**Hand-over note: deep-sea tracked mining vehicle**

I visited a marine research institute that plans trial mining of hard polymetallic sulphide at 1,000 m. It needs one vehicle a year. The vehicle must crawl on the seabed, mill the rock and send the chips into the institute's riser.

**Ship and lift**
- The umbilical gives 3 kV and 190 kW, which may be divided among four circuits, and optical fibres.
- The crane lifts at one shackle with an 85 mm pin. Allow for twice the weight.
- Limits: 24 t in air; 9.5 m long, 4.6 m wide and 4.8 m high as it hangs, cutting gear stowed.
- It must turn to a chosen heading while it hangs.

**Ground**
- Travel at 0.15 m/s, climb 15° and turn on the spot.
- Tracks may stand at heights that differ by 350 mm, on local slopes of 25°.
- Average pressure under any track: below 60 kPa.
- The end of any track may have to carry 100 kN.

**Mining**
- Mill a strip 3.5 m wide at track level from one standing position.
- Each driven cutter needs 4 kN·m at 100 rpm or more.
- Chips are up to 20 mm. The riser takes 190 m³/h through a DN150 PN10 flange to EN 1092-1. The institute's own lift pump carries the ore on from there.
- The crew needs to see the cut, and to know depth, heading and position.

**Use**
- If power or link fails, the vehicle must stop moving and hold its position unaided.
- The ship's workshop has hand tools, a welder and a deck crane. Cutting tools, hoses and seals must be changeable there.
- Salt water gets everywhere, and the vehicle stands wet on deck between dives.

Our shop and suppliers cover casting, forging, plate work, welding, machining, gear cutting, moulding, sheet metal, electronics and subsea hydraulics.

---

**What the brief turns into**

I plan for 21 t, or 206 kN in air. On rough ground two opposite tracks can carry nearly all of it, about 103 kN each, which agrees with the 100 kN asked for. Water lightens this. The sea presses with 10 MPa.

**Design decisions**

1. **Four short tracks, not two long ones.** A 350 mm step under one end of a rigid pair, over a 3.05 m base, would tip the vehicle by 6.6° and spoil the cut. Four tracks can each find their own height. Their pivots are 3.05 m apart lengthwise and their centres 3.3 m apart across with the legs down.

2. **Parallel arms.** A single arm would roll its track sideways through its whole swing. Two 580 mm arms keep the leg upright and lift it by 580 × (sin 34° + sin 7°) = 395 mm.
   - The strut needs most force with the leg fully down: 100 kN × 481/285 = 169 kN. A 125 mm bore gives 258 kN at 21 MPa.
   - The arms are only 200 mm apart. With 100 kN on the outer edge of the shoes, the lower arm carries 100 × 0.949/0.166 = 570 kN. The upper arm's outer pin takes its 474 kN sideways and 320 + 100 kN upright, or 633 kN. On two 70 mm bronze bushes and an 80 mm pin that is 57 MPa.
   - The strut bears on the upper arm, so two 20 mm covers can close the lower arm to a box against twist.

3. **Free pitch with hard stops.** Each track tips ±31° on a 140 mm axle of 42CrMo4. With the load on the shoe edge, the axle sees 100 kN × 0.76 m = 76 kN·m, or 280 MPa. On the stop, 100 kN under the sprocket acts at up to 1.07 m. That puts 498 kN on a 110 mm pin at 215 mm radius, which bends it to about 180 MPa.

4. **Track drives.** An 80 cm³ motor through 51:1 gives 11 kN·m, or 48 kN at the chain's 229 mm radius.
   - A 15° climb needs 206 × sin 15° = 53 kN in all; four drives give 192 kN.
   - Turning on the spot decides the size. At a friction of 0.6 it takes about 0.6 × 206 × 1.53 = 190 kN·m, against 192 × 1.65 = 317 kN·m.

5. **Two drum cutters that turn against each other.** At 215 mm radius, 4 kN·m is 18.6 kN at the picks. One cutter would push or drag the boom with all of that; two oppose each other, and sweep chips under a mouth between them.
   - Each 950 cm³ motor gives 2.5 kN·m at 17.7 MPa, times 40/25 = 4 kN·m.
   - An idler gear lifts the motor's axis to 399 mm above the drum. Wheel and pinion alone would leave it at 195 mm, inside the picks' sweep.
   - The teeth are module 6 and 60 mm wide. They carry 33 kN, about 270 MPa at the root by Lewis, so they are case-hardened 16MnCr5.
   - The outer two rows of picks on each drum are splayed, so that carbide leads as the boom swings.

6. **A boom that swings ±40°.** Milling by driving the whole vehicle sideways isn't possible on tracks, and a fixed drum 3.5 m wide would need far more torque.
   - Swing: two 100 mm cylinders at 10 MPa give 42 kN·m at the ends of travel. Their reliefs spare the boom's fork.
   - Lift: the upright 1.5 t head at 2.45 m needs 36 kN·m of the 90 rated.
   - Tilt: one cutter alone in the rock needs 18.6 × 1.25 = 23 kN·m, and the upright head's weight about 4 more, of 30 rated.

7. **Suction.** The grille's nine slots, 69 × 60 mm, open 0.037 m². At 190 m³/h water enters at 1.4 m/s, or at 1.1 m/s while the jets add their 40 m³/h inside. A 20 mm chip sinks at about 0.8 m/s. Eight 9 mm jets inside the mouth help the chips to the pipe.

8. **Oil inside, sea outside.** A dry valve box with a 560 × 540 mm lid would carry 3 MN at depth. The boxes, motors and gearboxes are therefore oil-filled, and compensators keep them slightly above the sea's pressure. Apart from the bought instruments, only the controller, multiplexer, inertial unit and power supply lie dry, in a 270 mm aluminium tube. Its hoop stress is 73 MPa at the 230 mm bore.

9. **Power.** Four circuits feed a 132 kW hydraulic unit, a 45 kW slurry pump, an 11 kW jet pump and 2 kVA of controls: 190 kW by their ratings, before the motors' losses. At 105 rpm the cutters take 2 × 160 L/min of the boom pump's 370. The tracks take 4 × 34 of about 148 from the second pump.

10. **Frame and balance.** Welded box sections carry one machinery deck. The heavy power unit and slurry pump stand towards the rear, against the boom, which puts the centre of mass under the lifting eye. The eye is 40 mm plate; 412 kN over 2 × 65 × 40 mm beside its hole is 79 MPa. Every section drains below and vents above.

11. **Heading and sight.** Two 2.5 kN thrusters, each 1.25 m off the centre line, turn the hanging vehicle with up to 6 kN·m. Cameras, a lamp, sonar, an altimeter, a depth gauge, a Doppler log and an acoustic beacon serve the crew.

**Hoses that must follow the joints**

- The suction hose runs in one length from pump to head and slides in a fairlead and a saddle. Its slack lies in the frame and in the arch over the head.
- Most boom hoses hang in loops beside the swing bracket; the tilt cylinder's two cross over the kingpin. The guides along the boom unscrew, so made-up hoses can be changed.
- Track lines lie in rubber-cushioned cleats, with one free loop for lift and one for pitch.

**Making one vehicle**

- Frame, arms, tracks, boom and cutter cases: S355 plate and box section, cut and welded. For a single vehicle I avoid casting patterns. Bearing bores are finished after welding.
- Joint pins: 42CrMo4, turned, quenched and tempered, ground and plated. Bushes: phosphor bronze from cored bar, but bought for the cylinder eyes.
- Pick boxes, nose straps and sprockets: wear steel.
- Oil tank: stainless 316. Valve boxes: welded 5052 aluminium with milled 6061 lids.
- Bought: travel drives, chains, rollers, cylinders, pumps, motors, valves, compensators, connectors, picks, instruments.

**Assembly and service**

1. Weld and bore the structures. Ream the dowel holes of boom base and cutter flanges with their mates bolted on, then paint.
2. Fit tank, transformer, water pumps, dry housing, boxes and thrusters.
3. Fit the boom base with its bracket, the swing cylinders, then the power unit.
4. Pin on struts, arms and legs; slide in the finished tracks.
5. Pin on the boom, its cylinders and the head.
6. Bolt on the rack, lay hoses and cables, fill and bleed.

On deck, picks come out of their boxes singly. Drums draw off their keys after the end caps, which opens the way to the face seals. Joint pins are held by bolted keeper plates.

**Check against the brief**

The answer on cross slopes holds up release, since the model that follows has no roll joint for them. So does every point below that is due before release.

- Mass: met by estimate, 21 t; weigh before the first lift.
- Size: met. 8.3 m long with tracks level, 4.1 m wide with arms level, 4.33 m high as it hangs.
- Shackle: met, 90 mm hole. Double load: met beside the eye's hole, 79 MPa of the 345 at yield. The plate's bending between the roof rails, 412 × 1.63/4 = 168 kN·m shared with its beams, and the rails, posts and uprights that carry it on are to be calculated before release, then proof-loaded.
- Depth: met by calculation for the dry housing's tube, 73 MPa of the 240 at yield; its drilled caps are still to be calculated, pressure test to follow.
- Supply: four circuits met; 190 kW with every motor at full load at once isn't shown, as the efficiency is a guess. With the oil pump limited to 125 kW and motors of about 93% efficiency it would be missed: (125 + 45 + 11)/0.93 + 2 = 197 kW. The pump's limit is therefore 118 kW: (118 + 45 + 11)/0.93 + 2 = 189 kW. At 92% it would be 191, so get the makers' figures before release, measure the draw at full load and lower the limit further if it passes 190.
- Speed: met, 0.197 m/s. Climbing and turning: drive torque is enough; grip to be tested.
- Height difference: met, 395 mm. Local slope: met along the tracks, 31°; missed across them, since a track can't roll and then stands on the edge of its shoes. Will the institute accept that? If not, each track needs a roll joint at its leg, which adds weight and width; its bearings and stops have still to be worked out.
- Ground pressure: met at a standstill on level ground where the shoes lie flat, by calculation; not yet shown on slopes. On level, even ground the front tracks carry about 63 kN each over 1.35 m², or 47 kPa, and about 53 kPa with the boom fully swung. On rough ground two opposite tracks that carry everything would press with 103/1.35 = 76 kPa by the weight in air. The struts therefore have pressure sensors, from which the controller finds the load on each track. It lowers the lightly loaded legs, or raises the others where those are fully down, until every track carries less than 60 × 1.35 = 81 kN; evenly shared on level ground, the load is 53 × 1.35 = 72 kN at most. A 15° slope with the boom downhill loads the front tracks more; how much has still to be calculated. Missed on cross slopes, where a track stands on the edge of its shoes: 72 kN need 72/60 = 1.2 m² of the 1.35. Missed for moments while crawling: a leg follows at 30 mm/s at most, but a track that climbs a 25° slope at 0.15 m/s rises at 63. How high the pressure then goes is to be tested. Before release the legs must be made to follow at 63 mm/s, or the institute asked whether crawling at 30/sin 25° = 71 mm/s will do there.
- 100 kN on a track: to be tested. The sums above cover strut, axle, stop pin and the mean pressure on the arm bushes, but not the twist of about 107 kN·m that a track on its stop puts into the arms and their bushes. If the lower arm took it all, its bushes would see 107/0.15 = 713 kN each, or 127 MPa: how the arms share it, and whether the bushes must be longer, is to be worked out before release.
- Strip: met, 4.0 m with the legs fully down. That is barely wider than the tracks.
- Cutter: 4 kN·m at 100 rpm isn't shown. The motor's rating allows it if losses stay within 3.3 MPa, which is to be tested. The pump gives no more than 21 MPa, and at 160 L/min the oil runs at 9 m/s through the 19 mm hoses, which costs pressure. Motors of 800 cm³ would need all 21 MPa for 4 kN·m and leave nothing for that. Those of 950 cm³ are no wider, and only just clear the cutter flange. They give 4 × 950/800 = 4.75 kN·m at 21 MPa, which leaves 3.3 MPa for losses. Their reliefs open at 18 MPa, or 4.07 kN·m at the drums before friction, to spare gears and tilt. Two gear meshes at about 1% each use that margin up, so the reliefs must be set higher once gears and tilt are checked for it. 160 L/min gives 105 rpm before leakage. With both at full load they take up to 2 × 56 = 112 kW, but at about 90% efficiency the pump gives 0.9 × 118 = 106, or less if its limit must come down. Both then reach 100 rpm together only if the losses stay near 2 MPa, which is to be tested, and little is left for swing, lift and tracks. Work out the pressure drop first; if it is higher, the hoses must be wider. The side force that the rock demands is to be tested.
- Riser flange: met, with eight 22 mm holes on a 240 mm circle. It is cut from 25 mm plate and machined to the 24 mm that EN 1092-1 asks for; 20 mm plate would be 4 mm too thin.
- Ore flow: to be tested against the pump's curve. The grille hangs about 335 mm above the lowest picks, so pick-up relies on the drums throwing chips upward; if too many stay behind, the drums need an apron.
- Heading and sight: fitted; to be tested in current.
- Loss of power or link: stopping is met by design, holding on a slope isn't shown. Valves centre, track brakes close and cylinders hold on their valves; the cutters run down unbraked. At 15° two tracks may have to hold 53/2 × 0.229 = 6.1 kN·m each, so the brakes must be ordered for that.
- Deck service: to be tried on board.
- Salt water: drains, paint and anodes are fitted; to be tested in service.

**Risks that stay open**

- The stop arms beside the legs clear level ground by only about 105 mm, so rocks inboard of the tracks must be avoided. Does the institute's ground allow that? If not, the stops must sit higher.
- Only the controller keeps a tucked head off the front tracks at full swing, and limits tuck with the boom lowered so that the suction hose stays slack. No mechanical stop backs it; one must be added, or a limit switch that centres the valves without the controller.
- Some track hoses pass steelwork by an estimated 4 to 7 mm. Look for chafe in the first trial. A line that bursts at 21 MPa could injure someone on deck, so the track drives' pressure hoses wear burst-protection sleeves of 2 mm fabric from valve box to drive, except in the cleats. That leaves 2 to 5 mm; where a sleeve touches all the same, its cleat must be moved. The other 21 MPa hoses have no sleeves yet, and need them wherever people can stand beside them.

design.py (build123d, millimetres) builds the pieces and their assembly, and ends with product, the parts list, where each made piece names the folder of its shop programs. Its other words: bodies: what moves as one, the first standing still; joins: how the copies of a body hold; joints: a tree, each at 0 in the pose drawn; stops: copies that meet at the end of a range; loops: pins that close a linkage; couples: gears, screws, belts and cables; cables: drawn only; order: each copy with the way it comes from, and how far; show: about six seconds of the product at work; stands: false if it is held, hung or bolted down; mounted: what a wall, door or bench holds; digs: goes into the ground; yearly: how many are made in a year; spec: the ratings, loads, sizes and flows of such a product; drives: what moves each axis; tools: tool points with their payload; tolerances: datums, sizes and fits that matter, by piece. Part 1 of 8:

FILE: design.py
"""Four-track deep-sea sulphide mining vehicle, as it hangs from its lifting eye.

+x is the vehicle's left, -y is forward, y = 0 is the front of the main frame.
"""
import math
from collections import defaultdict
from functools import cache

from build123d import *

X, Y, Z = Vector(1, 0, 0), Vector(0, 1, 0), Vector(0, 0, 1)
SIDES = (-1, 1)


def polar(radius, angle, centre=(0, 0)):
    return (centre[0] + radius * math.cos(math.radians(angle)), centre[1] + radius * math.sin(math.radians(angle)))


def bolt_circle(count, diameter, first=0):
    return [polar(diameter / 2, first + 360 * k / count) for k in range(count)]


def grid(across, along):
    return [(a, b) for a in across for b in along]


def corners(width, height):
    return grid((-width / 2, width / 2), (-height / 2, height / 2))


# ---------------------------------------------------------------- stock, fits and fasteners
LIGHT_PLATE, THIN, WEB, PLATE, LUG, THICK, SLAB = 6, 10, 15, 20, 25, 30, 40  # steel plate
PLAY, TIGHT, SLIP, SPIGOT_PLAY = 0.06, 0.09, 0.04, 0.1  # off a running pin, on a pressed bush or pin, off a keyed shaft, off a spigot
CONE_TIGHT, CUP_TIGHT = 0.02, 0.04  # bearing seats: m5 and P7
END_PLAY, GUIDE_PLAY, WELD_GAP, LEAD_IN, SEAL_SQUEEZE = 0.5, 1.5, 0.3, 1, 0.4
GASKET, GASKET_SQUEEZED, RING_SQUEEZED, RING_GROOVE = 2, 1.7, 0.8, 1.35  # flat rubber; depth and width of a groove, in O-ring cords
CLEAR = {3: 3.4, 4: 4.5, 6: 6.6, 8: 9, 10: 11, 12: 13.5, 16: 17.5, 20: 22}  # ISO 273, medium
PITCH = {3: 0.5, 4: 0.7, 6: 1, 8: 1.25, 10: 1.5, 12: 1.75, 16: 2, 20: 2.5}  # ISO 261, coarse
PORT_PITCH = {18: 1.5, 22: 1.5, 24: 1.5}  # ISO 9974 ports, bulkhead connectors and sensor noses
PITCH.update(PORT_PITCH)
DOWEL, PEG, PEG_RISE = (16, 40), (6, 5), 14  # ISO 8734; the peg that clocks an instrument above its screw
DOWEL_SEAT = DOWEL[0] - 0.04  # reamed under size in the piece that keeps the dowel
HEX_HEAD = {8: (13, 5.3), 10: (16, 6.4), 12: (18, 7.5), 16: (24, 10), 20: (30, 12.5)}  # ISO 4017: flats, height
CAP_HEAD = {3: (5.5, 2.5), 4: (7, 3), 6: (10, 5), 8: (13, 6), 10: (16, 8), 12: (18, 10), 16: (24, 14), 20: (30, 17)}  # ISO 4762: head, key
SMALL_PIN, LARGE_PIN, LEG_PIN, FOOT_PIN, KING_PIN = 50, 70, 80, 80, 90
BUSH_WALL, BUSH_FLANGE = 7.5, 6
KEEPER, KEEPER_BITE, KEEPER_SLOT, KEEPER_REACH, KEEPER_SPAN, PIN_NOSE = (40, 76), 7, 10.4, 17, 44, 10
KEEPER_BOLTS = [(KEEPER_REACH, s * KEEPER_SPAN / 2) for s in SIDES]
EYE = {SMALL_PIN: (50, 70), LARGE_PIN: (60, 90)}  # cylinder eyes: radius, width
EYE_BUSH_WALL, ROD_NIPPLE = 5, 30  # a rod's grease nipple leans so far toward the barrel
FORK = {pin: width + 2 * END_PLAY for pin, (radius, width) in EYE.items()}
PAD, PAD_BOLTS = (120, 50), ((-40, 0), (40, 0))  # tapped pads for anodes, rack and small units

# ---------------------------------------------------------------- main frame
FRAME_W, FRAME_L, DECK_Z, TOP_Z, KEEL_Z = 1950, 3740, 1960, 3775, 1450
RAIL, BEAM, HEAVY, MID, LIGHT = (160, 160, 12), (160, 100, 12), (250, 150, 12), (160, 80, 10), (50, 50, 5)  # EN 10219 box sections
FLOOD_HOLE, FLOOD_FROM_END, RAIL_FLOOD, FOOT_DRAIN = 16, 30, 130, 6  # every section floods at depth and drains on deck
END_BAY, MID_BAY = 550, 680
STATIONS = (50, 700, 1480, 2260, 3040, 3690)  # y of the cross beams
POSTED = (0, 1, 4, 5)  # stations that carry posts
SIDE_X, KEEL_X = FRAME_W / 2 - BEAM[0] / 2, 380
UNDER_Z, EAVE_Z = DECK_Z - BEAM[0], TOP_Z - RAIL[1]
POST_L, SPAN = EAVE_Z - DECK_Z, FRAME_W - 2 * RAIL[0]
MID_RAIL_Z, LOW_RAIL_Z, STRUT_BEAM_Z, STRUT_BEAM_L = 2785, 2160, 3055, 1870
SHELF_Z, SHELF, SHELF_AT = STRUT_BEAM_Z + HEAVY[1] / 2, (660, 660), (450, 445)
UPRIGHT_Y, REAR_UPRIGHT_Y, GUSSET = 1680, 2285, 150
STOOL_W, STOOL_LAP, STRUT_PAD = 330, 55, (230, 230)
HOOP, HOOP_BAR, HOOP_X, HOOP_Y = (240, 105), 40, SIDE_X + 30, (300, 3260)
HOOP_GUSSET = (65, 45)  # inboard of each leg, for 52 kN athwartships on a hoop
LIFT_Y = 1425  # over the centre of mass
LIFT_EYE, LIFT_HOLE = (520, 150, 110), 90  # foot, height of the hole, rim
DECK, DECK_AT = (1400, 2440), (100, 1990)  # machinery deck
KEEL_ANODE_Y = (1090, 1870, 2650)

# ---------------------------------------------------------------- suspension
LEG_Y = (250, 3300)
ARM_L, ARM_DROOP, ARM_TRAVEL, ARM_GAP = 580, 34, 41, 200  # 0.4 m of lift
ARM_ROOT, ARM_W, ARM_R, ARM_BOSS, ARM_BUSH_L, ARM_LUG_R = (520, 1550), 220, 80, 125, 70, 95
ARM_WEB_L, ARM_WEB_HOLE, ARM_INSET, ARM_DRAIN, LEG_GREASE_HOLE = 440, 90, 4, 20, 50
ARM_FORK = ARM_W + 2 * (BUSH_FLANGE + END_PLAY)
STRUT_TOP, STRUT_ON_ARM, STRUT_SPACER_D = (520, 2880), 430, 90
LEG_AT = polar(ARM_L, -ARM_DROOP, ARM_ROOT)  # the lower arm's outer pin is the leg's origin
LEG_IN, LEG_BACK, LEG_OUT = -80, 120, 185
LEG_TOP, LEG_STEP, LEG_WALL_TOP, LEG_FOOT, PIVOT_DROP = 305, -55, -95, -531, 221
SOLE_X = (LEG_IN + LUG + LEG_OUT) / 2
LEG_ANODE_AT, LEG_ANODE = (50, -395), (260, 250, 60)
AXLE_D, HUB_D, HUB_BORE, HUB_FROM, HUB_L = 140, 210, 160, -95, 340
AXLE_BUSH_L, AXLE_SEAL_W, THRUST = 80, 13, (188, 8)
AXLE_BOLTS, TUBE_BOLTS = bolt_circle(4, 90, 45), bolt_circle(4, 180)
STOP_R, STOP_PIN, STOP_PIN_L, STOP_PLATE_W, STOP_ARM_X, STOP_T = 215, 110, 130, 490, 5, 50  # for 100 kN at the end of a track
SENSOR_BOX, SENSOR_CORNER, SENSOR_POCKET, SENSOR_FLOOD, SENSOR_BOLTS, MAGNET = (230, 80), 15, (200, 64), 10, corners(190, 190), (20, 5)

# ---------------------------------------------------------------- tracks; origin at the pitch pivot
TRACK_X, TRACK_W, TRACK_PITCH = 1650, 600, 31
AXIS_Z, SPROCKET_Y, IDLER_Y = -130, 1172, -1085
LINKS, CHAIN_PITCH, SPROCKET_TEETH = 44, 135, 21  # the chain takes every other tooth
CHAIN_R = CHAIN_PITCH / 2 / math.sin(2 * math.pi / SPROCKET_TEETH)
LINK_R, LINK_W, LINK_GAP, CHAIN_BUSH = 33, 25, 60, 38
SHOE_FACE, SHOE_T, GROUSER_H, GROUSER_PITCH = 40, 8, 18, 50
TOP_RUN_Z, TOP_ROLLER_Y, TOP_ROLLER_D = 185, -220, 100
ROLLER_D, ROLLER_MID, ROLLER_OFFSETS, ROLLER_SEAT, ROLLER_BOLTS = 130, 40, (140, 420, 710), 35, corners(192, 96)
ROLLER_Y = sorted(ROLLER_MID + s * offset for s, offset in grid(SIDES, ROLLER_OFFSETS))  # off the chain's pitch, for smooth running
ROLLER_Z = AXIS_Z - CHAIN_R + LINK_R + ROLLER_D / 2
TRACK_IN, TRACK_TOP, TRACK_SKIRT, TRACK_NOSE, TRACK_TAIL = 115, 30, -290, -1240, 900
ROLLER_BAR, GUIDE_BAR, IDLER_BLOCK = (38, 1620), (30, 300), (140, 80)
TRACK_WEB_Y, TRACK_WEB_H, TAIL_WEB_Y = (-300, 200), 195, 850
FRONT_LID, REAR_LID = (-840, -125), (125, 880)
YOKE_L, ADJUSTER_Z, ADJUSTER_BOLTS = 265, -100, ((-60, 0), (60, 0))
PIVOT_TUBE_D, PIVOT_TUBE_OUT = 220, 150
PIVOT_TUBE_IN = TRACK_X - (LEG_AT[0] + HUB_FROM + HUB_L + THRUST[1] + END_PLAY)
AXLE_L = PIVOT_TUBE_OUT + PIVOT_TUBE_IN + HUB_L + 2 * (THRUST[1] + END_PLAY)
DRIVE_SPIGOT, DRIVE_HUB, DRIVE_END = 240, 290, 290  # the travel drive's spigots
DRIVE_BOLTS, SPROCKET_BOLTS = bolt_circle(16, 280), bolt_circle(16, 325)
GUARD_R, GUARD_W, GUARD_MOUTH = 205, 125, (-330, 95)
DRIVE_RIB, TAIL_WEB_H = (560, 160, 15), 275  # length, length at full height, height of the toe
GUARD_SCREWS = [polar(GUARD_R, angle) for angle in (-95, -32, 32, 95)]
IDLER_AXLE, IDLER_HALF = 50, 62
DRIVE_RING, DRIVE_SUNS, DRIVE_STAGES, DRIVE_JOURNAL, DRIVE_BEARINGS = 250, (30, 55), ((195, 45), (95, 65)), 180, (-45, 30)

# ---------------------------------------------------------------- boom base and swing bracket; origin on the swing axis
SWING_Y, SWING_RANGE = 40, 40
BASE_W, BASE_FROM, BASE_TO, BASE_RIB, BASE_RIB_Z = 400, 230, 570, 70, (2350, 2480, 2610, 2740)
BASE_DRAIN = 45  # between the swing lugs and the back plate
BASE_PAD, BASE_PAD_Y, BASE_BOLTS = (860, 520), 440, grid((-380, -310, 310, 380), (-205, -95, 135, 225))  # a row on each side of the gussets and of the back
BASE_GUSSET = (120, 70, 70)  # height, length at that height, height of the toe; the bracket's ears swing over it
BASE_DOWELS = ((-260, 0), (260, 0))
BASE_Z, BASE_LUG_R, LOWER_LUG_Z, UPPER_LUG_Z = DECK_Z + LUG, 95, 2090, 2760
KINGPOST_D, KINGPOST_Z = 160, LOWER_LUG_Z + SLAB + BUSH_FLANGE
KINGPOST_L = UPPER_LUG_Z - KINGPOST_Z - BUSH_FLANGE - END_PLAY
BRACKET_IN, BRACKET_FRONT, BRACKET_Z, BRACKET_TOP = 165, -330, 2150, 2820
BRACKET_SHELF_Z, BRACKET_CROWN_Z, APRON_TOP, BRACKET_RIB_X, BRACKET_RIB_Z = 2500, 2700, 2320, 60, 2420
RIB_DEPTH, BRACKET_WINDOW = 150, (-200, 2420, 150, 90)
EAR, EAR_R, ANCHOR_Y, ANCHOR_REACH = (420, -20), 60, 1280, 90
EAR_WEB_Y, EAR_RIB = -110, (140, 75)
EAR_Z = BRACKET_Z + LUG + FORK[SMALL_PIN] / 2
FOOT, CHIN, CHIN_IN, CHIN_R, CHIN_SPACER_D = (-220, 2720), (-270, 1945), 80, 85, 95

# ---------------------------------------------------------------- boom; origin at the foot pin
BOOM_W, BOOM_RANGE, BOOM_INSET, LIFT_COLLAR = 260, (-40, 10), 17, 400
BOOM_FOOT, BOOM_KNEE, BOOM_TIP, BOOM_THROAT = (0, 0, 105), (-1030, 335, 150), (-2150, -100, 105), (-1060, -205, -300)
BOOM_IN, FOOT_BOSS_D, FORK_DEPTH = BOOM_W / 2 - WEB, 150, 370
BOOM_WINDOWS, BOOM_WINDOW = ((-930, 235), (-1140, 265), (-1350, 195)), (105, 72)
BOOM_BAFFLES = {"Knee baffle": (-1040, 289.5, 346), "Lift baffle": (-1505, 136.5, 265), "Fork baffle": (-1760, 44.5, 229)}  # y, z, height
BOOM_HOLES_Y, DOUBLER_TAIL = (-520, -800), (-1700, 55, 70)
LIFT_PIN, TILT_BASE = (-1585, -100), (-1000, 585)
TILT_FOOT, TILT_BAFFLE_H = (-5, -230), 120  # the lugs' toes, along the boom's back from the knee
SADDLE_FOOT, SADDLE_TOP, SADDLE_W = (-1450, 190), (-1715, 900), 60
SADDLE_RUNG, SADDLE_SEAT = 400, 530  # along the post
CRADLE_L, RUBBING_BAR = 70, 30
LIFT_KEEPER, TILT_KEEPER, HORN_KEEPER = 180, 325, 290  # the way in which the keeper plates lie
HOSE_GUIDES, GUIDE_SLOT, GUIDE_RIM = ((-480, 125), (-1040, 280), (-1540, 120)), (40, 226), 10
GUIDE_LEG, GUIDE_SCREWS = 18, ((0, -122), (0, 122))  # the guides unscrew, to let made-up hoses in

# ---------------------------------------------------------------- cutter head; origin under the middle of the carrier
HEAD_PITCH, HEAD_RANGE, HEAD_PIN, HORN_PIN = 3, (-54, 36), (300, 345), (155, 605)
CARRIER_W, CARRIER_L, CARRIER_H, CARRIER_NOSE, CARRIER_TAIL = 440, 1100, 230, (-330, 55), 85
CARRIER_WINDOWS, CARRIER_WINDOW, CARRIER_WALL_Y, CARRIER_DRAIN = ((-230, 115), (340, 130)), (140, 95), 115, (20, (75, 55))
HEAD_BOSS_D, COAMING = 130, (-300, 150, 390)
CUTTER_AT, CUTTER_TOE, NECK = (240, -690), 13, (270, 12)
STALK_EYES = ((-810, 130), (-885, 100))
HEAD_CAMERA, ALTIMETER, INSTRUMENT_GAP, SOCKET = (62, 30, 70), (54, 50, 130), 12, (22, 50)  # diameter, length above and below the lug
LOCKING_SLEEVE, CABLE_CLAMP, CABLE_CLAMP_AT = (30, 35, 20), (50, 30, 40), (-170, 280)
PIPE, PIPE_TOP, HOSE_D = (168, 7), 430, 180  # DN150
MOUTH_W, MOUTH_D, MOUTH_TOP, MOUTH_KNEE, MOUTH_LIP = 450, 190, -330, -450, -560
MOUTH_SLOT, GRILLE_SLOTS, GRILLE_BAR = (700, 60), 9, 10  # a fishtail as wide as the picks sweep: 1.4 m/s at its lip, where a 20 mm chip sinks at 0.8
MOUTH_END_TOP, MOUTH_END_BOLTS = -290, grid((-40, 0, 40), [-312])
JET, JET_L, JET_Z, JET_INLET_Y, JET_PIPE, JET_NOZZLES = (80, 80, 5), 400, -400, 150, (60, 5), (-42, -14, 14, 42)
JET_DROP, JET_AIM, JET_WINDOW = 15, 15, (104, 30)  # the jets blow inward along the mouth, and rise toward the pipe
JET_NOZZLE, JET_RISE, JET_FLANGE, JET_BOLTS = 9, 110, 150, bolt_circle(4, 115, 45)
JET_FEEDS, JET_FEED_L = ((-250, -175, 3690), (100, -80, 3950)), 310
NECK_RIB, JET_TAIL, SHORT_TAIL, UNION_NUT = 75, 130, 90, (25, 25)

# ---------------------------------------------------------------- cutters; origin on the drum axis
CASE_IN, CASE_R, CASE_H, CASE_BOX, CASE_SHOULDER, CASE_WAIST = 35, 150, 515, 185, 315, 205
CASE_OUT, CASE_TAP, CASE_RING = CASE_IN + THICK, 18, (300, 5)  # blind threads, and the O-ring in the flange
NOSE_STRAP, SUMP_HOLE = (110, 155), 22  # the wear strap round the case: width, and where it meets the end walls
CUTTER_FLANGE = (460, 430)
CUTTER_BOLTS = grid((-208, 208), (-110, 110)) + grid((-185, -100, 100, 185), (-190, 190))
CUTTER_DOWELS, CASE_BLEED, RING_LEAD_IN = ((-30, -190), (30, 190)), (120, 497), 2
FLANGE_RIB, FLANGE_RIB_X = (40, 110), 150
COWL_T, COWL_BEND, COWL_HOLE, COWL_SCREW_Z = LIGHT_PLATE, 20, 136, (360, 470)
COWL_HEM, COWL_NOTCH = 28, (36, 20)  # it draws off over the picks and past the flange's screws
MODULE, WHEEL_TEETH, IDLER_TEETH, PINION_TEETH, GEAR_W, BACKLASH = 6, 40, 34, 25, 60, 0.4
IDLER_Z = MODULE * (WHEEL_TEETH + IDLER_TEETH) / 2
MOTOR_Z = IDLER_Z + MODULE * (IDLER_TEETH + PINION_TEETH) / 2
MOTOR_SPIGOT, MOTOR_FLANGE, MOTOR_BOLTS, PINION_WASHER = 100, 186, corners(150, 150), (96, 8)
MOTOR_DOWELS, MOTOR_DOWEL_SUNK, MOTOR_DOWEL_ZONE = bolt_circle(2, 180), 16, 0.05  # they take the motor's torque
SPLINES, SPLINE_CORE, SPLINE_D, SPLINE_W = 8, 46, 50, 9  # ISO 14, 8 x 46 x 50
IDLER_PIN, IDLER_BORE, IDLER_WASHER, IDLER_RECESS = 70, 80, (110, 4.7), 3  # needle cages K 70 x 80 x 30
IDLER_NOSE, IDLER_HEAD, IDLER_PROUD, IDLER_CONE = 55, 80, 3, (1.5, 4)  # the pin's two seats, and the lead-in for the needles
WHEEL_SEAT, SHAFT_COLLAR, WHEEL_REST, WHEEL_REST_AT = 85, 100, (20, 8), 35
SHAFT_D, SHAFT_KEY = 80, (22, 14, 9)  # DIN 6885 keys, two to each hub: width, height, depth in the shaft
WHEEL_KEY_L, DRUM_KEY_L, DRUM_KEY_X = 56, 125, 220
BEARING_D, BEARING_W, BEARING_X, SLEEVE_D = 125, 29, 75, 95  # ISO 355 taper roller bearing 32016
SHIM, SMALL_CORD, SPINDLE_RING_X, SLEEVE_RING = (100, 1), 3, 50, 79  # DIN 988 shims set the bearings
SPINDLE_SPIGOT, SPINDLE_FLANGE, SPINDLE_NOSE, SPINDLE_END, SPINDLE_BOLTS = 140, 220, 160, 125, bolt_circle(6, 190)
FACE_SEAL, FACE_SEAL_X = (110, 140, 14), 126  # bore, seat and length of each half; where their faces meet
DRUM_D, DRUM_RIM, DRUM_FROM, DRUM_SEAT, DRUM_TO = 250, 290, 70, 156, 310
DRUM_SHOULDER, DRUM_CONE = 262, 35  # where the drum's end begins to taper, and its angle
DRUM_CAP, DRUM_CAP_SINK, DRUM_CAP_HOLE, DRUM_CAP_BOLTS = (180, 22), (68, 12), 20, bolt_circle(3, 44, 90)
DRUM_COVER, DRUM_COVER_SCREWS = (170, 4), bolt_circle(8, 145)
PICK_ROWS, PICKS_IN_ROW, PICK_STAGGER, PICK_TIP_R, PICK_ATTACK = (108, 158, 208), 5, 31, 215, 45
GAUGE_ROWS, GAUGE_TIP, GAUGE_FOOT = ((248, 40, 50), (287, 25, 20)), (52, 86), 70  # the splayed rows: x of the foot, skew, angle round the drum
PICK_SHANK, PICK_HEAD, PICK_TIP, PICK_BOX_W = (22, 56.5), (38, 42), 12, 45  # the standard 22 mm round-shank pick
PICK_L = PICK_HEAD[1] + 10
PICK_SEAT = polar(-PICK_L, 90 - PICK_ATTACK, (0, PICK_TIP_R))
TONE_TEETH, TONE_ROOT, PICKUP_AT, PICKUP_L = 6, 58, (0, 38), 47  # the pickup faces the teeth of the pinion's washer across 1.7 mm
CASE_PORT_AT, CASE_CAN = (0, -35), (110, 80)  # each gear case has its own oil and compensator

# ---------------------------------------------------------------- pins: diameter, and the width of the lugs that they fill
PINS = {
    "Arm pin": (LEG_PIN, ARM_FORK + 2 * LUG),
    "Strut pin": (LARGE_PIN, ARM_W),
    "Strut top pin": (LARGE_PIN, FORK[LARGE_PIN] + 2 * LUG),
    "Cylinder pin": (SMALL_PIN, FORK[SMALL_PIN] + 2 * LUG),
    "Kingpin": (KING_PIN, UPPER_LUG_Z + SLAB - LOWER_LUG_Z),
    "Chin pin": (LARGE_PIN, 2 * (CHIN_IN + LUG)),
    "Foot pin": (FOOT_PIN, 2 * (BRACKET_IN + LUG)),
    "Lift pin": (LARGE_PIN, FORK[LARGE_PIN] + 2 * LUG),
    "Head pin": (LARGE_PIN, BOOM_W + 2 * PLATE),
}

# ---------------------------------------------------------------- rack
RACK_TUBE, RACK_BEND = (34, 3), 100
RACK_X = FRAME_W / 2 + PLATE + THIN + RACK_TUBE[0] / 2
RACK_REAR, RACK_PROP, RACK_MID, RACK_HIGH, RACK_FRONT = 50, -495, -530, -960, -1400
RACK_LOW_Z, RACK_MID_Z, RACK_TOP_Z, RACK_STRUT_X = 3290, 3840, 4110, 425
RACK_RISE, BRACE_KNEES, STAY_KNEE, RACK_FOOT_Z = (-630, -870), ((-750, 3290), (-1090, 3790)), (-690, 3695), (3520, 3695)
RACK_TAB_X, CAMERA_X, CAMERA_BOLTS = (-680, -230, 160, 600), -140, corners(70, 80)
CAMERA_DROP, CAMERA_ARM, CAMERA_DIP, CAMERA_SCREWS = 110, 95, 10, ((0, -62), (0, 62))
COPE = 10  # a fishmouthed tube ends so far from the middle of the other
TAB_HOLE = (0, 50)

# ---------------------------------------------------------------- boxes, pod and machinery
BOX_WALL, BOX_BEND, BOX_BACK, BOX_EAR, BOX_RIM, BOX_RIM_W, BOX_TAP = 5, 15, 25, 45, 25, 30, 16  # back and rim take blind threads
LID_T, LID_POCKET, LID_RIB, LID_CORNER, LID_EDGE = 20, 10, 16, 12, 17
BOXES = {  # length, height, depth of the wall, pockets in the lid; x of the back, y and z of the middle
    "Boom box": ((480, 480, 105, (4, 2)), (-975, 340, 3165)),
    "Track box": ((560, 540, 172, (3, 3)), (-850, 2700, 3120)),
    "Junction box": ((400, 320, 75, (3, 1)), (-850, 2770, 2480)),
}
BOX_BOLT_SPAN, BOX_BAR, PORT_D, INLET_PORT_D = 300, 50, 28, {"Boom box": 44, "Track box": 28}
BANK_SECTIONS, BANK_PITCH, BANK_AT, BANK_PORT_ROWS = {"Boom box": 6, "Track box": 11}, {"Boom box": 60, "Track box": 40}, (0, 70), (-45, 45)
BANK_ZIGZAG, BANK_FOOT, SENSE_PORT_Y, SENSE_PORT_D = 22, 200, 85, 16  # the ports are staggered, for a spanner
PLUG_BOSS, PLUG_HOLE = (40, 16), 20  # bleed and relief on top of each box, drain under it
SPARE_PORT = 50  # the boom box has a plugged port so far above the middle of its front wall, and as far below it behind
BOARD, BOARD_HOLES, BOARD_T, BOARD_LIFT = (160, 100), grid((-74, 0, 74), (-44, 44)), 1.6, 10
DRIVER_PLUGS = {"bus": (-68, -24), "coils": (0, 30)}
CONTROL_PLUGS = {"Boom box": (-58, -32), "Track box": (-18, -32), "Junction box": (58, -32),
                 "Power supply": (-60, 35), "Fibre multiplexer": (14, 36), "Inertial unit": (56, 36)}
BOX_BOARD_AT, TERMINAL_AT, TERMINAL_SCREWS = (60, -135), (0, -70), ((-140, 0), (140, 0))
BOX_GLANDS = {"Boom box": [(-150, -135)], "Track box": [(-150, -135)], "Junction box": grid((-120, -40, 40, 120), (10, 80)) + [(-160, -115)] + grid((-160, -80, 0, 80), [120])}
VIDEO_GLAND = 8  # which of the junction box's
BOX_NIPPLES = {"Boom box": (-90, -135), "Track box": (-90, -135), "Junction box": (160, -115)}  # to the compensators
POD_D, POD_BORE, POD_STEP, POD_L, POD_AT = 270, 230, 5, 640, (-610, 1550, 2950)
POD_CAP_T, POD_SPIGOT, POD_SCREWS, POD_RINGS, POD_CORD = 30, 40, bolt_circle(8, 250, 22.5), (12, 27), 5
POD_LEAD_IN, POD_SCREW_L = (2, 6), 60  # an 18 degree mouth for the O-rings; the screws still hold a cap when both have left the bore
POD_VENT, POD_VALVE_AT, POD_ANODE_AT, POD_ANODE, POD_LINER = 10, (0, 60), (0, -65), (70, 25), (3, 40)
POD_GLANDS = {"Junction box": ("Connector", polar(88, 14)), "Fibre": ("Fibre connector", polar(88, 52)), "Mains": ("Mains connector", polar(88, 128)),
              "Video": ("Video connector", polar(88, 90)), "Boom box": ("Connector", polar(88, 166)), "Track box": ("Connector", (0, 30))}
POD_TRAY, POD_TRAY_Y, POD_TRAY_T, POD_TRAY_SCREWS = (190, 440), -45, 6, ((-60, -15), (60, -15))
POD_DISC_T, POD_DISC_HOLE = 30, (40, (-20, 76))
POD_BOARD_Z, POD_UNIT_Z, POD_UNIT_SCREWS = 130, {"Inertial unit": 255, "Fibre multiplexer": 365}, ((-75, 0), (75, 0))  # from the wired cap
POD_EARTH = (-80, 195)
POD_UNIT_H = {"Power supply": 70, "Fibre multiplexer": 50, "Inertial unit": 90}
POD_SHELF, POD_SHELF_Z, POD_CLAMP, POD_CLAMP_Y = (330, 880), 2785, 330, (1680, 2060)
TANK, TANK_BOLTS = (540, 600, 350), corners(590, 480)
TANK_T, TANK_PORT_Y, TANK_FILLER = 6, 50, (0, 0)
TANK_PORTS = {"suction": (185, "Suction coupling"), "boom drain": (95, "Coupling"), "pump drain": (30, "Coupling"), "boom return": (-45, "Large coupling"),
              "track return": (-130, "Coupling"), "track drain": (-200, "Coupling")}  # along the floor
COUPLINGS, COUPLING_OUT = {"Coupling": (25, 40), "Large coupling": (32, 50), "Suction coupling": (63, 80)}, 40  # bore, body
BLADDER, BLADDER_X, BLADDER_FEET = (300, 600), 300, (-380, 380)  # the tank's compensator
TRANSFORMER = (500, 560, 400)
HPU_AT, HPU_H, HPU_BOLTS, PUMP_BOLTS = (490, 2620), 480, corners(550, 640), corners(162, 162)  # SAE D pump flange
SLURRY_AT, SLURRY_H, SLURRY_BOLTS = (-200, 2060), 450, grid((-260, 260), (-175, 380, 1040))
SLURRY_INLET, SLURRY_OUTLET, RISER_TOP = -240, (270, 520), 3900
FLANGE_D, FLANGE_T, FLANGE_BOLTS = 285, 24, bolt_circle(8, 240, 22.5)  # EN 1092-1 DN150 PN10; machined from 25 mm plate
HOSE_BEND, WAFER_L, HOSE_TAIL = 545, 65, 130
BIGHT_RUN, BIGHT_TOP, HOSE_DIP = 745, (20, 975, 4060), (0, -220, 3320)  # the suction hose's slack in the frame
FAIRLEAD, FAIRLEAD_BAR = (260, 505), 50
BELLOWS_L, RISER_ANCHOR_W, RISER_ANCHOR_Y = 200, 260, (LIFT_Y + (SLAB + RAIL[0]) / 2, STATIONS[3])
FILTER_AT, FILTER_BOLTS, JET_PUMP_AT, JET_PUMP_BOLTS = ((230, 1470), (60, 1470)), ((0, -80), (0, 80)), (40, 1050), corners(260, 320)
COOLER_AT, COOLER_FEET, COOLER_PLATE, COOLER_PLATES, COOLER_PITCH = (-925, 1090), (-270, 270), (10, 400, 420), 9, 25
DRAIN_FILTER_AT, DRAIN_FILTER = (0, 200), (70, 260)  # under the front strut beam
THRUSTER_AT, DUCT_D, DUCT_L, THRUSTER_BOLTS, THRUSTER_FOOT_Y = (1250, 3170, MID_RAIL_Z), 460, 170, corners(140, 100), 3400
COMPENSATOR_Z = (3300, 2620)
TERMINATION_X, TERMINATION_BOLTS = 520, corners(300, 200)
PANEL_X, PANEL_W, PANEL_H, PANEL_D, PANEL_T, PANEL_Z = -385, 460, 370, 150, 8, 3390
PANEL_PORTS, PANEL_NOTCH = grid((-135, -45, 45, 135), (55, 145)), (130, 100)
MAIN_PIPE, MAIN_X, MAIN_Z, MAIN_Y, MAIN_HANGER_Y = (38, 4), (-725, -815, -895), 3560, (1150, 1930), (1200, 1870)
BEACON_Y, BEACON_BRACKET, CAGE, CAGE_Z = 1080, (220, 520), (215, 320), 2490
INSTRUMENT_TAB = (200, 110)  # the beacon's transducer looks up from the roof, the Doppler log down between the keels
PORT_OUT, GLAND_OUT, NIPPLE_OUT, HPU_FACE, FILTER_H = 30, 55, 35, -680, 480

# ---------------------------------------------------------------- hoses and cables: outside diameters
SUCTION, SUPPLY, FEED, OIL, PILOT, DRAIN, WATER = 78, 44, 30, 24, 18, 14, 66  # DN63, DN32, DN19, DN16, DN10, DN8, DN50
POWER, TRUNK, LEAD, WIRES = 30, 12, 8, 6
TIGHT_BEND, LOOP_BEND, WIDE_BEND = 100, 140, 230  # radii in the loops that swing, lift and tilt draw out
UNDER_RUN_Z, HIGH_RUN_Z = 1712, 3250  # the two lanes along the frame
TRACK_LINES, LINE_PITCH = (OIL, LEAD, OIL, DRAIN), 25  # to each travel drive, side by side in their cleats
FRONT_LANE_X, REAR_LANE_X, LANE_BEHIND = 540, 150, 305  # their way under the deck, and behind each leg
LEG_RUN, TRACK_RUN, TRACK_CLEAT_Y = ((960, 1300), (1190, 1020)), (470, 640), 580  # their straights on the leg and on the track
CLEAT_SLOT, CLEAT_FOOT_W, CLEAT_SQUEEZE, CLEAT_MOUTH = (40, 114), 40, 2, 0.6  # a cushion's mouths are so much of their lines


# ================================================================ sketches and features that many pieces share
def at(origin=(0, 0, 0), normal=Z, along=None):
    """A place whose z is the normal and whose x lies along the given direction."""
    normal = Vector(normal).normalized()
    along = Vector(along) if along is not None else X if abs(normal.X) < 0.9 else Y
    return Location(Plane(Vector(origin), along - normal * along.dot(normal), normal))


def tangent(a, b):
    """The straight from circle a to circle b, each (x, y, r), on the right of both; r < 0: on the left. Start, end and heading."""
    dx, dy = b[0] - a[0], b[1] - a[1]
    heading = math.degrees(math.atan2(dy, dx) + math.asin((a[2] - b[2]) / math.hypot(dx, dy)))
    return polar(a[2], heading - 90, a), polar(b[2], heading - 90, b), heading


def on_edge(a, b, run, inset=0):
    """A point so far along that straight (from its end, if negative), and so far to its left."""
    start, end, heading = tangent(a, b)
    return polar(inset, heading + 90, polar(run, heading, start if run >= 0 else end))


def outline(*nodes):
    """A face, drawn anticlockwise through corners (x, y) and round circles (x, y, r); r < 0 is a hollow."""
    nodes = [(*node, 0)[:3] for node in nodes]
    runs = [tangent(a, b) for a, b in zip(nodes, nodes[1:] + nodes[:1])]
    edges = []
    for node, before, after in zip(nodes, runs[-1:] + runs[:-1], runs):
        if node[2]:
            way = math.copysign(1, node[2])
            sweep = way * (way * (after[2] - before[2]) % 360)
            edges.append(Edge.make_three_point_arc(before[1], polar(node[2], before[2] + sweep / 2 - 90, node), after[0]))
        edges.append(Edge.make_line(after[0], after[1]))
    return Face(Wire(edges))


def mirrored(*half):
    """The nodes of an outline that is symmetric about x = 0, from its right half, bottom to top."""
    return [*half, *((-node[0], *node[1:]) for node in reversed(half) if node[0])]


def strip(path, thickness):
    """The edge view of a bent plate. path: its middle line, as a point, the bends (x, y, r) and a point."""
    nodes = [(*node, 0)[:3] for node in path]
    first, last, half = tangent(*nodes[:2])[2], tangent(*nodes[-2:])[2], thickness / 2
    right = [(x, y, r + half) for x, y, r in nodes[1:-1]]
    left = [(x, y, half - r) for x, y, r in reversed(nodes[1:-1])]
    return outline(polar(half, first - 90, nodes[0]), *right, polar(half, last - 90, nodes[-1]),
                   polar(half, last + 90, nodes[-1]), *left, polar(half, first + 90, nodes[0]))


def channel(width, leg, thickness, radius):
    """The middle line of a U that stands on y = 0 with its legs up; width over the outside, inner bend radius."""
    x, bend = (width - thickness) / 2, radius + thickness / 2
    return [(-x, leg), (bend - x, radius + thickness, bend), (x - bend, radius + thickness, bend), (x, leg)]


def half_section(*points):
    """The section of a round piece about z, through points (r, z); a third number chamfers that corner."""
    path = []
    for before, point, after in zip(points[-1:] + points[:-1], points, points[1:] + points[:1]):
        here = Vector(point[0], 0, point[1])
        ways = [(Vector(other[0], 0, other[1]) - here).normalized() for other in (before, after)]
        path += [here + way * point[2] for way in ways] if len(point) > 2 else [here]
    return Face(Wire.make_polygon(path))


def tube_section(outside, bore, length, start=0, chamfer=LEAD_IN):
    inside = [(bore / 2, start + length, chamfer), (bore / 2, start, chamfer)] if bore else [(0, start + length), (0, start)]
    return half_section((outside / 2, start, chamfer), (outside / 2, start + length, chamfer), *inside)


def box_section(width, height, wall):
    with BuildSketch() as section:
        RectangleRounded(width, height, 2 * wall)
        RectangleRounded(width - 2 * wall, height - 2 * wall, wall, mode=Mode.SUBTRACT)
    return section.sketch


def ring_section(diameter, wall):
    with BuildSketch() as section:
        Circle(diameter / 2)
        Circle(diameter / 2 - wall, mode=Mode.SUBTRACT)
    return section.sketch


def shifted(points, by):
    return [(x + by[0], y + by[1]) for x, y in points]


def holes(diameter, *centres):
    """Round holes in the open sketch."""
    with Locations(*centres):
        Circle(diameter / 2, mode=Mode.SUBTRACT)


def windows(width, height, radius, *centres):
    with Locations(*centres):
        RectangleRounded(width, height, radius, mode=Mode.SUBTRACT)


def pin_hole(pin, centre, toward):
    """A pin's bore, and the two M10 threads of its keeper plate, which lies toward that angle."""
    middle = polar(pin / 2 + KEEPER_REACH, toward, centre)
    holes(pin, centre[:2])
    holes(10, *(polar(s * KEEPER_SPAN / 2, toward + 90, middle) for s in SIDES))


def instrument_holes(*centres):
    """For an instrument's screw, and for the peg above it."""
    holes(CLEAR[10], *centres)
    holes(PEG[0], *shifted(centres, (0, PEG_RISE)))


def rod(diameter, length, *places, mode=Mode.ADD):
    """Cylinders that stand on these places, in the open part."""
    with Locations(*places):
        Cylinder(diameter / 2, length, align=(Align.CENTER, Align.CENTER, Align.MIN), mode=mode)


def block(size, *places, mode=Mode.ADD):
    with Locations(*places):
        Box(*size, align=(Align.CENTER, Align.CENTER, Align.MIN), mode=mode)


def drill(diameter, depth, *places):
    """Square-ended holes, down from these places."""
    with Locations(*places):
        Cylinder(diameter / 2, depth, align=(Align.CENTER, Align.CENTER, Align.MAX), mode=Mode.SUBTRACT)


def tap(size, depth, *places):
    """Blind threads, down from these places; the tap drill goes three pitches deeper and ends in its point."""
    core, deep = (size - PITCH[size]) / 2, depth + 3 * PITCH[size]
    tool = half_section((0, 0), (size / 2, 0), (size / 2, -depth), (core, -depth), (core, -deep), (0, -deep - 0.6 * core))
    with Locations(*places):
        add(Solid.revolve(tool, 360, Axis.Z), mode=Mode.SUBTRACT)


def lead_in(diameter, size, *places):
    """Chamfers the mouths of holes that go down from these places."""
    with Locations(*places):
        Cone(diameter / 2, diameter / 2 + size, size, align=(Align.CENTER, Align.CENTER, Align.MAX), mode=Mode.SUBTRACT)


def on(points, z=0, normal=Z, base=Location()):
    """Places at these points of the plane z of a base, looking up or down."""
    return [base * at((x, y, z), normal) for x, y in points]


def box_tube(section, length, up=X, from_end=FLOOD_FROM_END):
    """A length of box section along z that lies level: near each end it drains underneath and vents on top."""
    stations = (from_end, length - from_end)
    half = Vector(*section[:2]).dot(up) / 2
    with BuildPart() as tube:
        extrude(box_section(*section), length)
        drill(FLOOD_HOLE, section[2] + 1, *(at(s * half * up + z * Z, s * up) for s, z in grid(SIDES, stations)))
    return tube.part


def box_girder(length):
    """Lies with +x down. A deck may cover its top, so it also vents high in its side."""
    with BuildPart() as girder:
        add(box_tube(BEAM, length))
        drill(FLOOD_HOLE, BEAM[2] + 1, at((3 * BEAM[2] - BEAM[0] / 2, BEAM[1] / 2, length / 2), Y))
    return girder.part


def box_post(section, length):
    """A length of box section that stands on z = 0, with a mouse hole at its foot, which the weld leaves open, and a vent at its head."""
    with BuildPart() as post:
        extrude(box_section(*section), length)
        drill(FLOOD_HOLE, section[2] + 1, *(at((0, section[1] / 2, z), Y) for z in (FOOT_DRAIN, length - FLOOD_FROM_END)))
    return post.part


def flat_bar(width, length, thickness):
    with BuildPart() as bar:
        with BuildSketch():
            Rectangle(width, length)
        extrude(amount=thickness)
    return bar.part


def ring(outside, bore, length, chamfer=LEAD_IN):
    with BuildPart() as turned:
        revolve(tube_section(outside, bore, length, chamfer=chamfer), Axis.Z)
    return turned.part


def bent_path(points, radius):
    """The centre line of a bent tube through these corners."""
    with BuildLine() as path:
        FilletPolyline(*points, radius=radius)
    return path.wire()


def tube_start(points):
    return Plane(at(points[0], Vector(points[1]) - Vector(points[0])))


def cope(*crossings):
    """Fishmouths where a rack tube ends on another: (point, that tube's direction)."""
    with Locations(*(at(point, way) for point, way in crossings)):
        Cylinder(RACK_TUBE[0] / 2 + WELD_GAP / 2, 3 * RACK_TUBE[0], mode=Mode.SUBTRACT)


# ================================================================ the list of pieces
S355, ALLOY, GEAR_STEEL, WEAR_STEEL = "structural steel S355", "alloy steel 42CrMo4", "case-hardening steel 16MnCr5", "wear steel 450 HB"
STAINLESS, BRONZE, ALUMINIUM, SHEET_ALUMINIUM = "stainless steel 316", "phosphor bronze", "aluminium 6061-T6", "aluminium 5052-H32"
BLACK, YELLOW, ORANGE, LEMON = "#23262e paint", "#e8920f paint", "#d9801a paint", "#f0b414 paint"
GREY, PALE, DARK, RED, STEEL, BRIGHT = "#9c988e paint", "#b9bdb0 paint", "#2c2e36 paint", "#a3202a paint", "steel", "chrome"
PIECES = {}


def made(name, finish, material=S355):
    PIECES[name] = {"folder": name.lower().replace(" ", "_"), "material": material, "finish": finish}
    return cache


def bought(name, sold_as, finish, kg, material="steel", threads=()):
    PIECES[name] = {"bought": sold_as, "finish": finish, "material": material, "grams": round(kg * 1000)}
    if threads:
        PIECES[name]["threads"] = list(threads)
    return cache


def threads(size, depth, places, male=False):
    """A bought unit's threads, down from these places."""
    return [{"male": male, "d": size, "pitch": PITCH[size], "from": list(p.position), "to": list((p * Pos(0, 0, -depth)).position)} for p in places]


# ---------------------------------------------------------------- fasteners, pins, bushes and cylinders
@cache
def make_hex_bolt(size, length):
    flats, height = HEX_HEAD[size]
    with BuildPart() as bolt:
        with BuildSketch():
            RegularPolygon(flats / 2, 6, major_radius=False)
        extrude(amount=height)
        revolve(half_section((0, 0), (0, -length), (size / 2, -length, 0.6), (size / 2, 0)), Axis.Z)
    return bolt.part


@cache
def make_cap_screw(size, length):
    head, key = CAP_HEAD[size]
    with BuildPart() as screw:
        revolve(half_section((0, size), (0, -length), (size / 2, -length, 0.4), (size / 2, 0), (head / 2, 0), (head / 2, size, size / 10)), Axis.Z)
        with BuildSketch(Plane.XY.offset(size)):
            RegularPolygon(key / 2, 6, major_radius=False)
        extrude(amount=-0.55 * size, mode=Mode.SUBTRACT)
    return screw.part


def kept_pin(diameter, grip):
    """A pin that fills its lugs from z = 0 to grip; the keeper's slot lies beyond, toward +x."""
    with BuildPart() as pin:
        revolve(tube_section(diameter - PLAY, 0, grip + THIN + PIN_NOSE), Axis.Z)
        block((2 * KEEPER_BITE, diameter, KEEPER_SLOT), (diameter / 2, 0, grip + (THIN - KEEPER_SLOT) / 2), mode=Mode.SUBTRACT)
    return pin.part


def flanged_bush(pin, length):
    """Its flange, the thrust face, stands on z = 0; the shank is pressed in below, which closes the bore to the pin's size."""
    bore, shank, flange = (pin + TIGHT) / 2, pin / 2 + BUSH_WALL + TIGHT / 2, pin / 2 + 2 * BUSH_WALL + 5
    with BuildPart() as bush:
        revolve(half_section((bore, -length, LEAD_IN), (shank, -length, LEAD_IN), (shank, 0), (flange, 0),
                             (flange, BUSH_FLANGE, 0.5), (bore, BUSH_FLANGE, LEAD_IN)), Axis.Z)
    return bush.part


def nipple_seat(outside, z):
    """The place of a grease nipple on a boss that stands along z."""
    return at((outside / 2, 0, z), X)


def boss(outside, pin, length):
    """Takes a bush in each end; the room between them is greased."""
    with BuildPart() as tube:
        revolve(tube_section(outside, pin + 2 * BUSH_WALL, length), Axis.Z)
        drill(8, outside / 2, nipple_seat(outside, length / 2))
    return tube.part


@bought("Grease nipple", "grease nipple DIN 71412 A M8, stainless", "stainless steel", 0.006, "stainless steel", threads(8, 8, [at()], male=True))
def make_grease_nipple():
    with BuildPart() as nipple:
        with BuildSketch():
            RegularPolygon(4.5, 6, major_radius=False)
        extrude(amount=3)
        revolve(half_section((0, -8), (4, -8, 0.6), (4, 0), (2.4, 3), (2.4, 6), (3.25, 7), (3.25, 10, 1.2), (0, 10)), Axis.Z)
    return nipple.part


@bought("Hose nipple", "hose nipple M18 x 1.5 with O-ring seal, stainless", "stainless steel", 0.08, "stainless steel", threads(18, 15, [at()], male=True))
def make_hose_nipple():
    with BuildPart() as nipple:
        with BuildSketch():
            RegularPolygon(12, 6, major_radius=False)
            holes(8, (0, 0))
        extrude(amount=10)
        revolve(half_section((4, -15), (9, -15, 1), (9, NIPPLE_OUT, 1), (4, NIPPLE_OUT)), Axis.Z)
    return nipple.part


def hexagon(flats, height, z=0):
    """Spanner flats about z, in the open part."""
    extrude(Pos(0, 0, z) * outline(*bolt_circle(6, flats / math.cos(math.radians(30)))), height, Z)

PORT_THREAD = threads(18, 12, [at()], male=True)


@bought("Oil plug", "screw plug M18 x 1.5 with captive seal, stainless", "stainless steel", 0.05, "stainless steel", PORT_THREAD)
def make_oil_plug():
    with BuildPart() as plug:
        hexagon(22, 8)
        revolve(half_section((0, -12), (9, -12, 1), (9, 0), (0, 0)), Axis.Z)
    return plug.part


@bought("Bleed valve", "relief valve M18 x 1.5, 100 kPa, with bleed screw and captive seal, stainless", "stainless steel", 0.1, "stainless steel", PORT_THREAD)
def make_bleed_valve():
    with BuildPart() as relief:
        hexagon(24, 10)
        revolve(half_section((0, -12), (9, -12, 1), (9, 0), (11, 0), (11, 26, 2), (4, 26), (4, 32, 1), (0, 32)), Axis.Z)
    return relief.part


@bought("Dowel", "dowel pin ISO 8734, 16 m6 x 40, stainless", "stainless steel", 0.06, "stainless steel")
def make_dowel():
    return ring(DOWEL[0], 0, DOWEL[1], 2)


def o_ring_piece(name, bore, cord):
    PIECES[name] = {"bought": f"ORING {bore:g}x{cord}", "finish": "black rubber", "material": "rubber NBR"}
    return cache


def o_ring(bore, cord):
    with BuildPart() as seal:
        Torus((bore + cord) / 2, cord / 2)
    return seal.part


def union_tail(pipe, hose, bore, nut):
    """A cone nipple that is butt-welded to a pipe (diameter, wall), with the swivel nut and swaged ferrule that screw on with the hose."""
    outside, inside, ferrule, (start, high) = pipe[0] / 2, pipe[0] / 2 - pipe[1], hose / 2 + 3, UNION_NUT
    with BuildPart() as tail:
        revolve(half_section((0, 0), (outside, 0), (outside, start), (ferrule, start), (ferrule, SHORT_TAIL, 2), (0, SHORT_TAIL)), Axis.Z)
        hexagon(nut, high, start)
        revolve(half_section((0, 0), (inside, 0), (bore / 2, start), (bore / 2, SHORT_TAIL), (0, SHORT_TAIL)), Axis.Z, mode=Mode.SUBTRACT)
    return tail.part


@made("Keeper plate", "stainless steel", STAINLESS)
def make_keeper_plate():
    with BuildPart() as keeper:
        with BuildSketch():
            with Locations((KEEPER[0] / 2 - KEEPER_BITE + 0.3, 0)):
                RectangleRounded(*KEEPER, 4)
            holes(CLEAR[10], *KEEPER_BOLTS)
        extrude(amount=THIN)
    return keeper.part


@made("Cylinder pin", BRIGHT, ALLOY)
def make_cylinder_pin():
    return kept_pin(*PINS["Cylinder pin"])


class Ram:
    """A bought double-acting cylinder, from its bore, rod, pin, the length of its barrel and its shortest and longest eye distance."""
    WALL = 11

    def __init__(self, bore, rod, pin, reach, lengths, ports=None, greased_from=1):
        self.bore, self.rod, self.pin, self.reach = bore, rod, pin, reach
        self.closed, self.open = min(lengths), max(lengths)
        self.gland, self.piston = rod + 10, round(0.55 * bore)
        self.floor = reach - self.gland - (self.open - self.closed) - self.piston  # the cap behind it holds the sensor's head
        self.outside = bore + 2 * self.WALL
        self.ports = [Vector(0, self.outside / 2 + 30, z) for z in ports or (250, reach - 90, 340)]  # cap side, rod side, sensor
        ways = [Vector(0, greased_from * y, z) for y, z in (polar(1, 0), polar(1, -ROD_NIPPLE))]
        self.nipples = [at(EYE[pin][0] * way, way) for way in ways]  # on the barrel's eye and on the rod's
        self.name = f"subsea hydraulic cylinder {bore}/{rod} x {self.open - self.closed:.0f}, 21 MPa, with counterbalance valves and in-rod sensor"


def ram_barrel(ram, collar=None):
    """Its eye lies at the origin, about x; it points along z, with the ports toward +y."""
    (radius, width), wide = EYE[ram.pin], ram.outside / 2
    with BuildPart() as barrel:
        revolve(half_section((0, radius + 20), (wide, radius + 20, 16), (wide, ram.reach - 70), (wide + 5, ram.reach - 70), (wide + 5, ram.reach, 5),
                             (ram.rod / 2, ram.reach), (ram.rod / 2, ram.reach - ram.gland), (ram.bore / 2, ram.reach - ram.gland),
                             (ram.bore / 2, ram.floor), (0, ram.floor)), Axis.Z)
        with BuildSketch(Plane.YZ):
            add(outline((0, 0, radius), (radius - 12, radius + 22), (12 - radius, radius + 22)))
            holes(ram.pin + 2 * EYE_BUSH_WALL, (0, 0))
        extrude(amount=width / 2, both=True)
        drill(8, radius, ram.nipples[0])
        block((56, 70, 34), *(at((0, wide - 9, port.Z), Y) for port in ram.ports[:2]))
        rod(30, 35, *(at(port - 35 * Y, Y) for port in ram.ports))
        if collar:
            revolve(tube_section(ram.outside + 12, ram.outside - 4, 30, collar), Axis.Z)
    return barrel.part


def ram_rod(ram):
    """Its eye lies at the origin; rod and piston lie below."""
    (radius, width), back = EYE[ram.pin], ram.floor - ram.closed
    shaft, piston = (ram.rod - PLAY) / 2, (ram.bore - PLAY) / 2
    with BuildPart() as piston_rod:
        revolve(half_section((0, back), (piston, back, 1), (piston, back + ram.piston, 1), (shaft, back + ram.piston),
                             (shaft, 12 - radius), (0, 12 - radius)), Axis.Z)
        with BuildSketch(Plane.YZ):
            Circle(radius)
            holes(ram.pin + 2 * EYE_BUSH_WALL, (0, 0))
        extrude(amount=width / 2, both=True)
        drill(8, radius, ram.nipples[1])
    return piston_rod.part


def eye_bush(pin):
    """About z = 0. Grease passes from the groove round its outside to the one round its bore."""
    bore, outside, half = (pin + TIGHT) / 2, pin / 2 + EYE_BUSH_WALL + TIGHT / 2, EYE[pin][1] / 2
    with BuildPart() as bush:
        revolve(half_section((bore, -half, LEAD_IN), (outside, -half, LEAD_IN), (outside, -3), (outside - 1, -2), (outside - 1, 2), (outside, 3), (outside, half, LEAD_IN),
                             (bore, half, LEAD_IN), (bore, 3), (bore + 1, 2), (bore + 1, -2), (bore, -3)), Axis.Z)
        drill(3, 2 * outside, at((outside, 0, 0), X))
    return bush.part


@bought("Small eye bush", "plain bush ISO 4379, 50 x 60 x 70, CuSn12, with grease grooves", "bronze", 0.52, BRONZE)
def make_small_eye_bush():
    return eye_bush(SMALL_PIN)


@bought("Large eye bush", "plain bush ISO 4379, 70 x 80 x 90, CuSn12, with grease grooves", "bronze", 0.92, BRONZE)
def make_large_eye_bush():
    return eye_bush(LARGE_PIN)


def swung(point, about, angle):
    dx, dy = point[0] - about[0], point[1] - about[1]
    return polar(math.hypot(dx, dy), math.degrees(math.atan2(dy, dx)) + angle, about)


def ram_lengths(base, eye, about, angles):
    return [math.dist(base, swung(eye, about, angle)) for angle in angles]


# ---------------------------------------------------------------- main frame and underframe
KEEL_FROM, KEEL_TO = LEG_Y[0] + ARM_FORK / 2 + LUG, LEG_Y[1] - ARM_FORK / 2 - LUG


@made("Top rail", BLACK)
def make_top_rail():
    return box_tube(RAIL, FRAME_L - 2 * THIN, from_end=RAIL_FLOOD)


@made("Rail cap", BLACK)
def make_rail_cap():
    with BuildPart() as cap:
        with BuildSketch():
            RectangleRounded(RAIL[0] - 8, RAIL[1] - 8, 2 * RAIL[2] - 4)
        extrude(amount=THIN)
    return cap.part


@made("Post", BLACK)
def make_post():
    return box_post(BEAM, POST_L)


@made("Cross beam", BLACK)
def make_cross_beam():
    return box_tube(BEAM, FRAME_W, from_end=BEAM[0] / 2)


@made("Roof beam", BLACK)
def make_roof_beam():
    return box_tube(BEAM, SPAN)


@made("Front beam", BLACK)
def make_front_beam():
    with BuildPart() as beam:
        add(make_roof_beam())
        drill(JET_PIPE[0] + WELD_GAP, BEAM[1], at((TOP_Z - BEAM[0] / 2 - JET_FEEDS[0][2], BEAM[1] / 2, SPAN / 2 + JET_FEEDS[0][0]), Y))
    return beam.part


@made("End girder", BLACK)
def make_end_girder():
    return box_girder(END_BAY)


@made("Mid girder", BLACK)
def make_mid_girder():
    return box_girder(MID_BAY)


@made("Keel", BLACK)
def make_keel():
    return box_tube(BEAM, KEEL_TO - KEEL_FROM)


@made("Keel stub", BLACK)
def make_keel_stub():
    return box_tube(BEAM, ARM_FORK)


@made("Keel tie", BLACK)
def make_keel_tie():
    return box_tube(BEAM, 2 * KEEL_X - BEAM[1])


@made("Keel post", BLACK)
def make_keel_post():
    return box_post(BEAM, UNDER_Z - KEEL_Z - BEAM[0])


@made("Mid rail", BLACK)
def make_mid_rail():
    return box_tube(MID, END_BAY, Y)


@made("Stool", BLACK)
def make_stool():
    """Embraces the strut beam and laps the mid rail, so that a corner's load passes from web to web; the origin is on the beam's axis."""
    wide, high, wall = HEAVY
    with BuildPart() as stool:
        with BuildSketch():
            add(outline(*mirrored((STOOL_W / 2, MID_RAIL_Z + MID[1] / 2 - STOOL_LAP - STRUT_BEAM_Z), (STOOL_W / 2 - 30, high / 2, 30))))
            windows(wide + WELD_GAP, high + WELD_GAP, 2 * wall, (0, 0))
        extrude(amount=PLATE)
    return stool.part


@made("Strut beam", BLACK)
def make_strut_beam():
    return box_tube(HEAVY, STRUT_BEAM_L, Y)


@made("Strut beam cap", BLACK)
def make_strut_beam_cap():
    """Closes the beam's end and stands on the mid rail, over its outboard web."""
    with BuildPart() as cap:
        with BuildSketch():
            add(outline(*mirrored((HEAVY[0] / 2 + 10, MID_RAIL_Z + MID[1] / 2 - STRUT_BEAM_Z), (HEAVY[0] / 2 - 20, HEAVY[1] / 2 - 20, 30))))
        extrude(amount=THIN)
    return cap.part


@made("Strut pad", BLACK)
def make_strut_pad():
    """Spreads the thrust of the lugs to the beam's webs."""
    return flat_bar(*STRUT_PAD, PLATE)


@made("Lifting beam", BLACK)
def make_lifting_beam():
    return box_tube(RAIL, SPAN)


@made("Upright", BLACK)
def make_upright():
    return box_post(LIGHT, POST_L)


@made("Low rail", BLACK)
def make_low_rail():
    return box_tube(LIGHT, MID_BAY)


@made("Arm bulkhead", BLACK)
def make_arm_bulkhead():
    """Carries the inner pins of a left and a right pair of arms; the origin is the middle of its lower edge."""
    x, z, high = ARM_ROOT[0], ARM_ROOT[1] - KEEL_Z, UNDER_Z - KEEL_Z
    with BuildPart() as bulkhead:
        with BuildSketch():
            add(outline(*mirrored((x - 70, 0), (x, z, ARM_LUG_R), (x, z + ARM_GAP, ARM_LUG_R), (KEEL_X + BEAM[1] / 2, high))))
            windows(2 * KEEL_X - BEAM[1], 150, 20, (0, BEAM[0] + 75))
            for s, level in grid(SIDES, (z, z + ARM_GAP)):
                pin_hole(LEG_PIN, (s * x, level), 90 + 90 * s)
        extrude(amount=LUG)
    return bulkhead.part


@made("Strut lug", YELLOW)
def make_strut_lug():
    rise = STRUT_BEAM_Z - HEAVY[1] / 2 - PLATE - STRUT_TOP[1]
    with BuildPart() as lug:
        with BuildSketch():
            add(outline((0, 0, 65), (95, rise), (-95, rise)))
            pin_hole(LARGE_PIN, (0, 0), 90)
        extrude(amount=LUG)
    return lug.part


@made("Gusset", BLACK)
def make_gusset():
    with BuildPart() as gusset:
        with BuildSketch():
            add(outline((0, -15), (0, -GUSSET), (15, -GUSSET), (GUSSET, -15), (GUSSET, 0), (15, 0)))
        extrude(amount=THIN)
    return gusset.part


HOOP_PATH = [(0, -HOOP[0] / 2, 0), (0, -HOOP[0] / 2, HOOP[1]), (0, HOOP[0] / 2, HOOP[1]), (0, HOOP[0] / 2, 0)]
HOOP_BEND = 1.5 * HOOP_BAR


@made("Lashing hoop", BLACK)
def make_lashing_hoop():
    path = bent_path(HOOP_PATH, HOOP_BEND)
    with BuildPart() as hoop:
        with BuildSketch(tube_start(HOOP_PATH)):
            Circle(HOOP_BAR / 2)
        sweep(path=path)
    return hoop.part
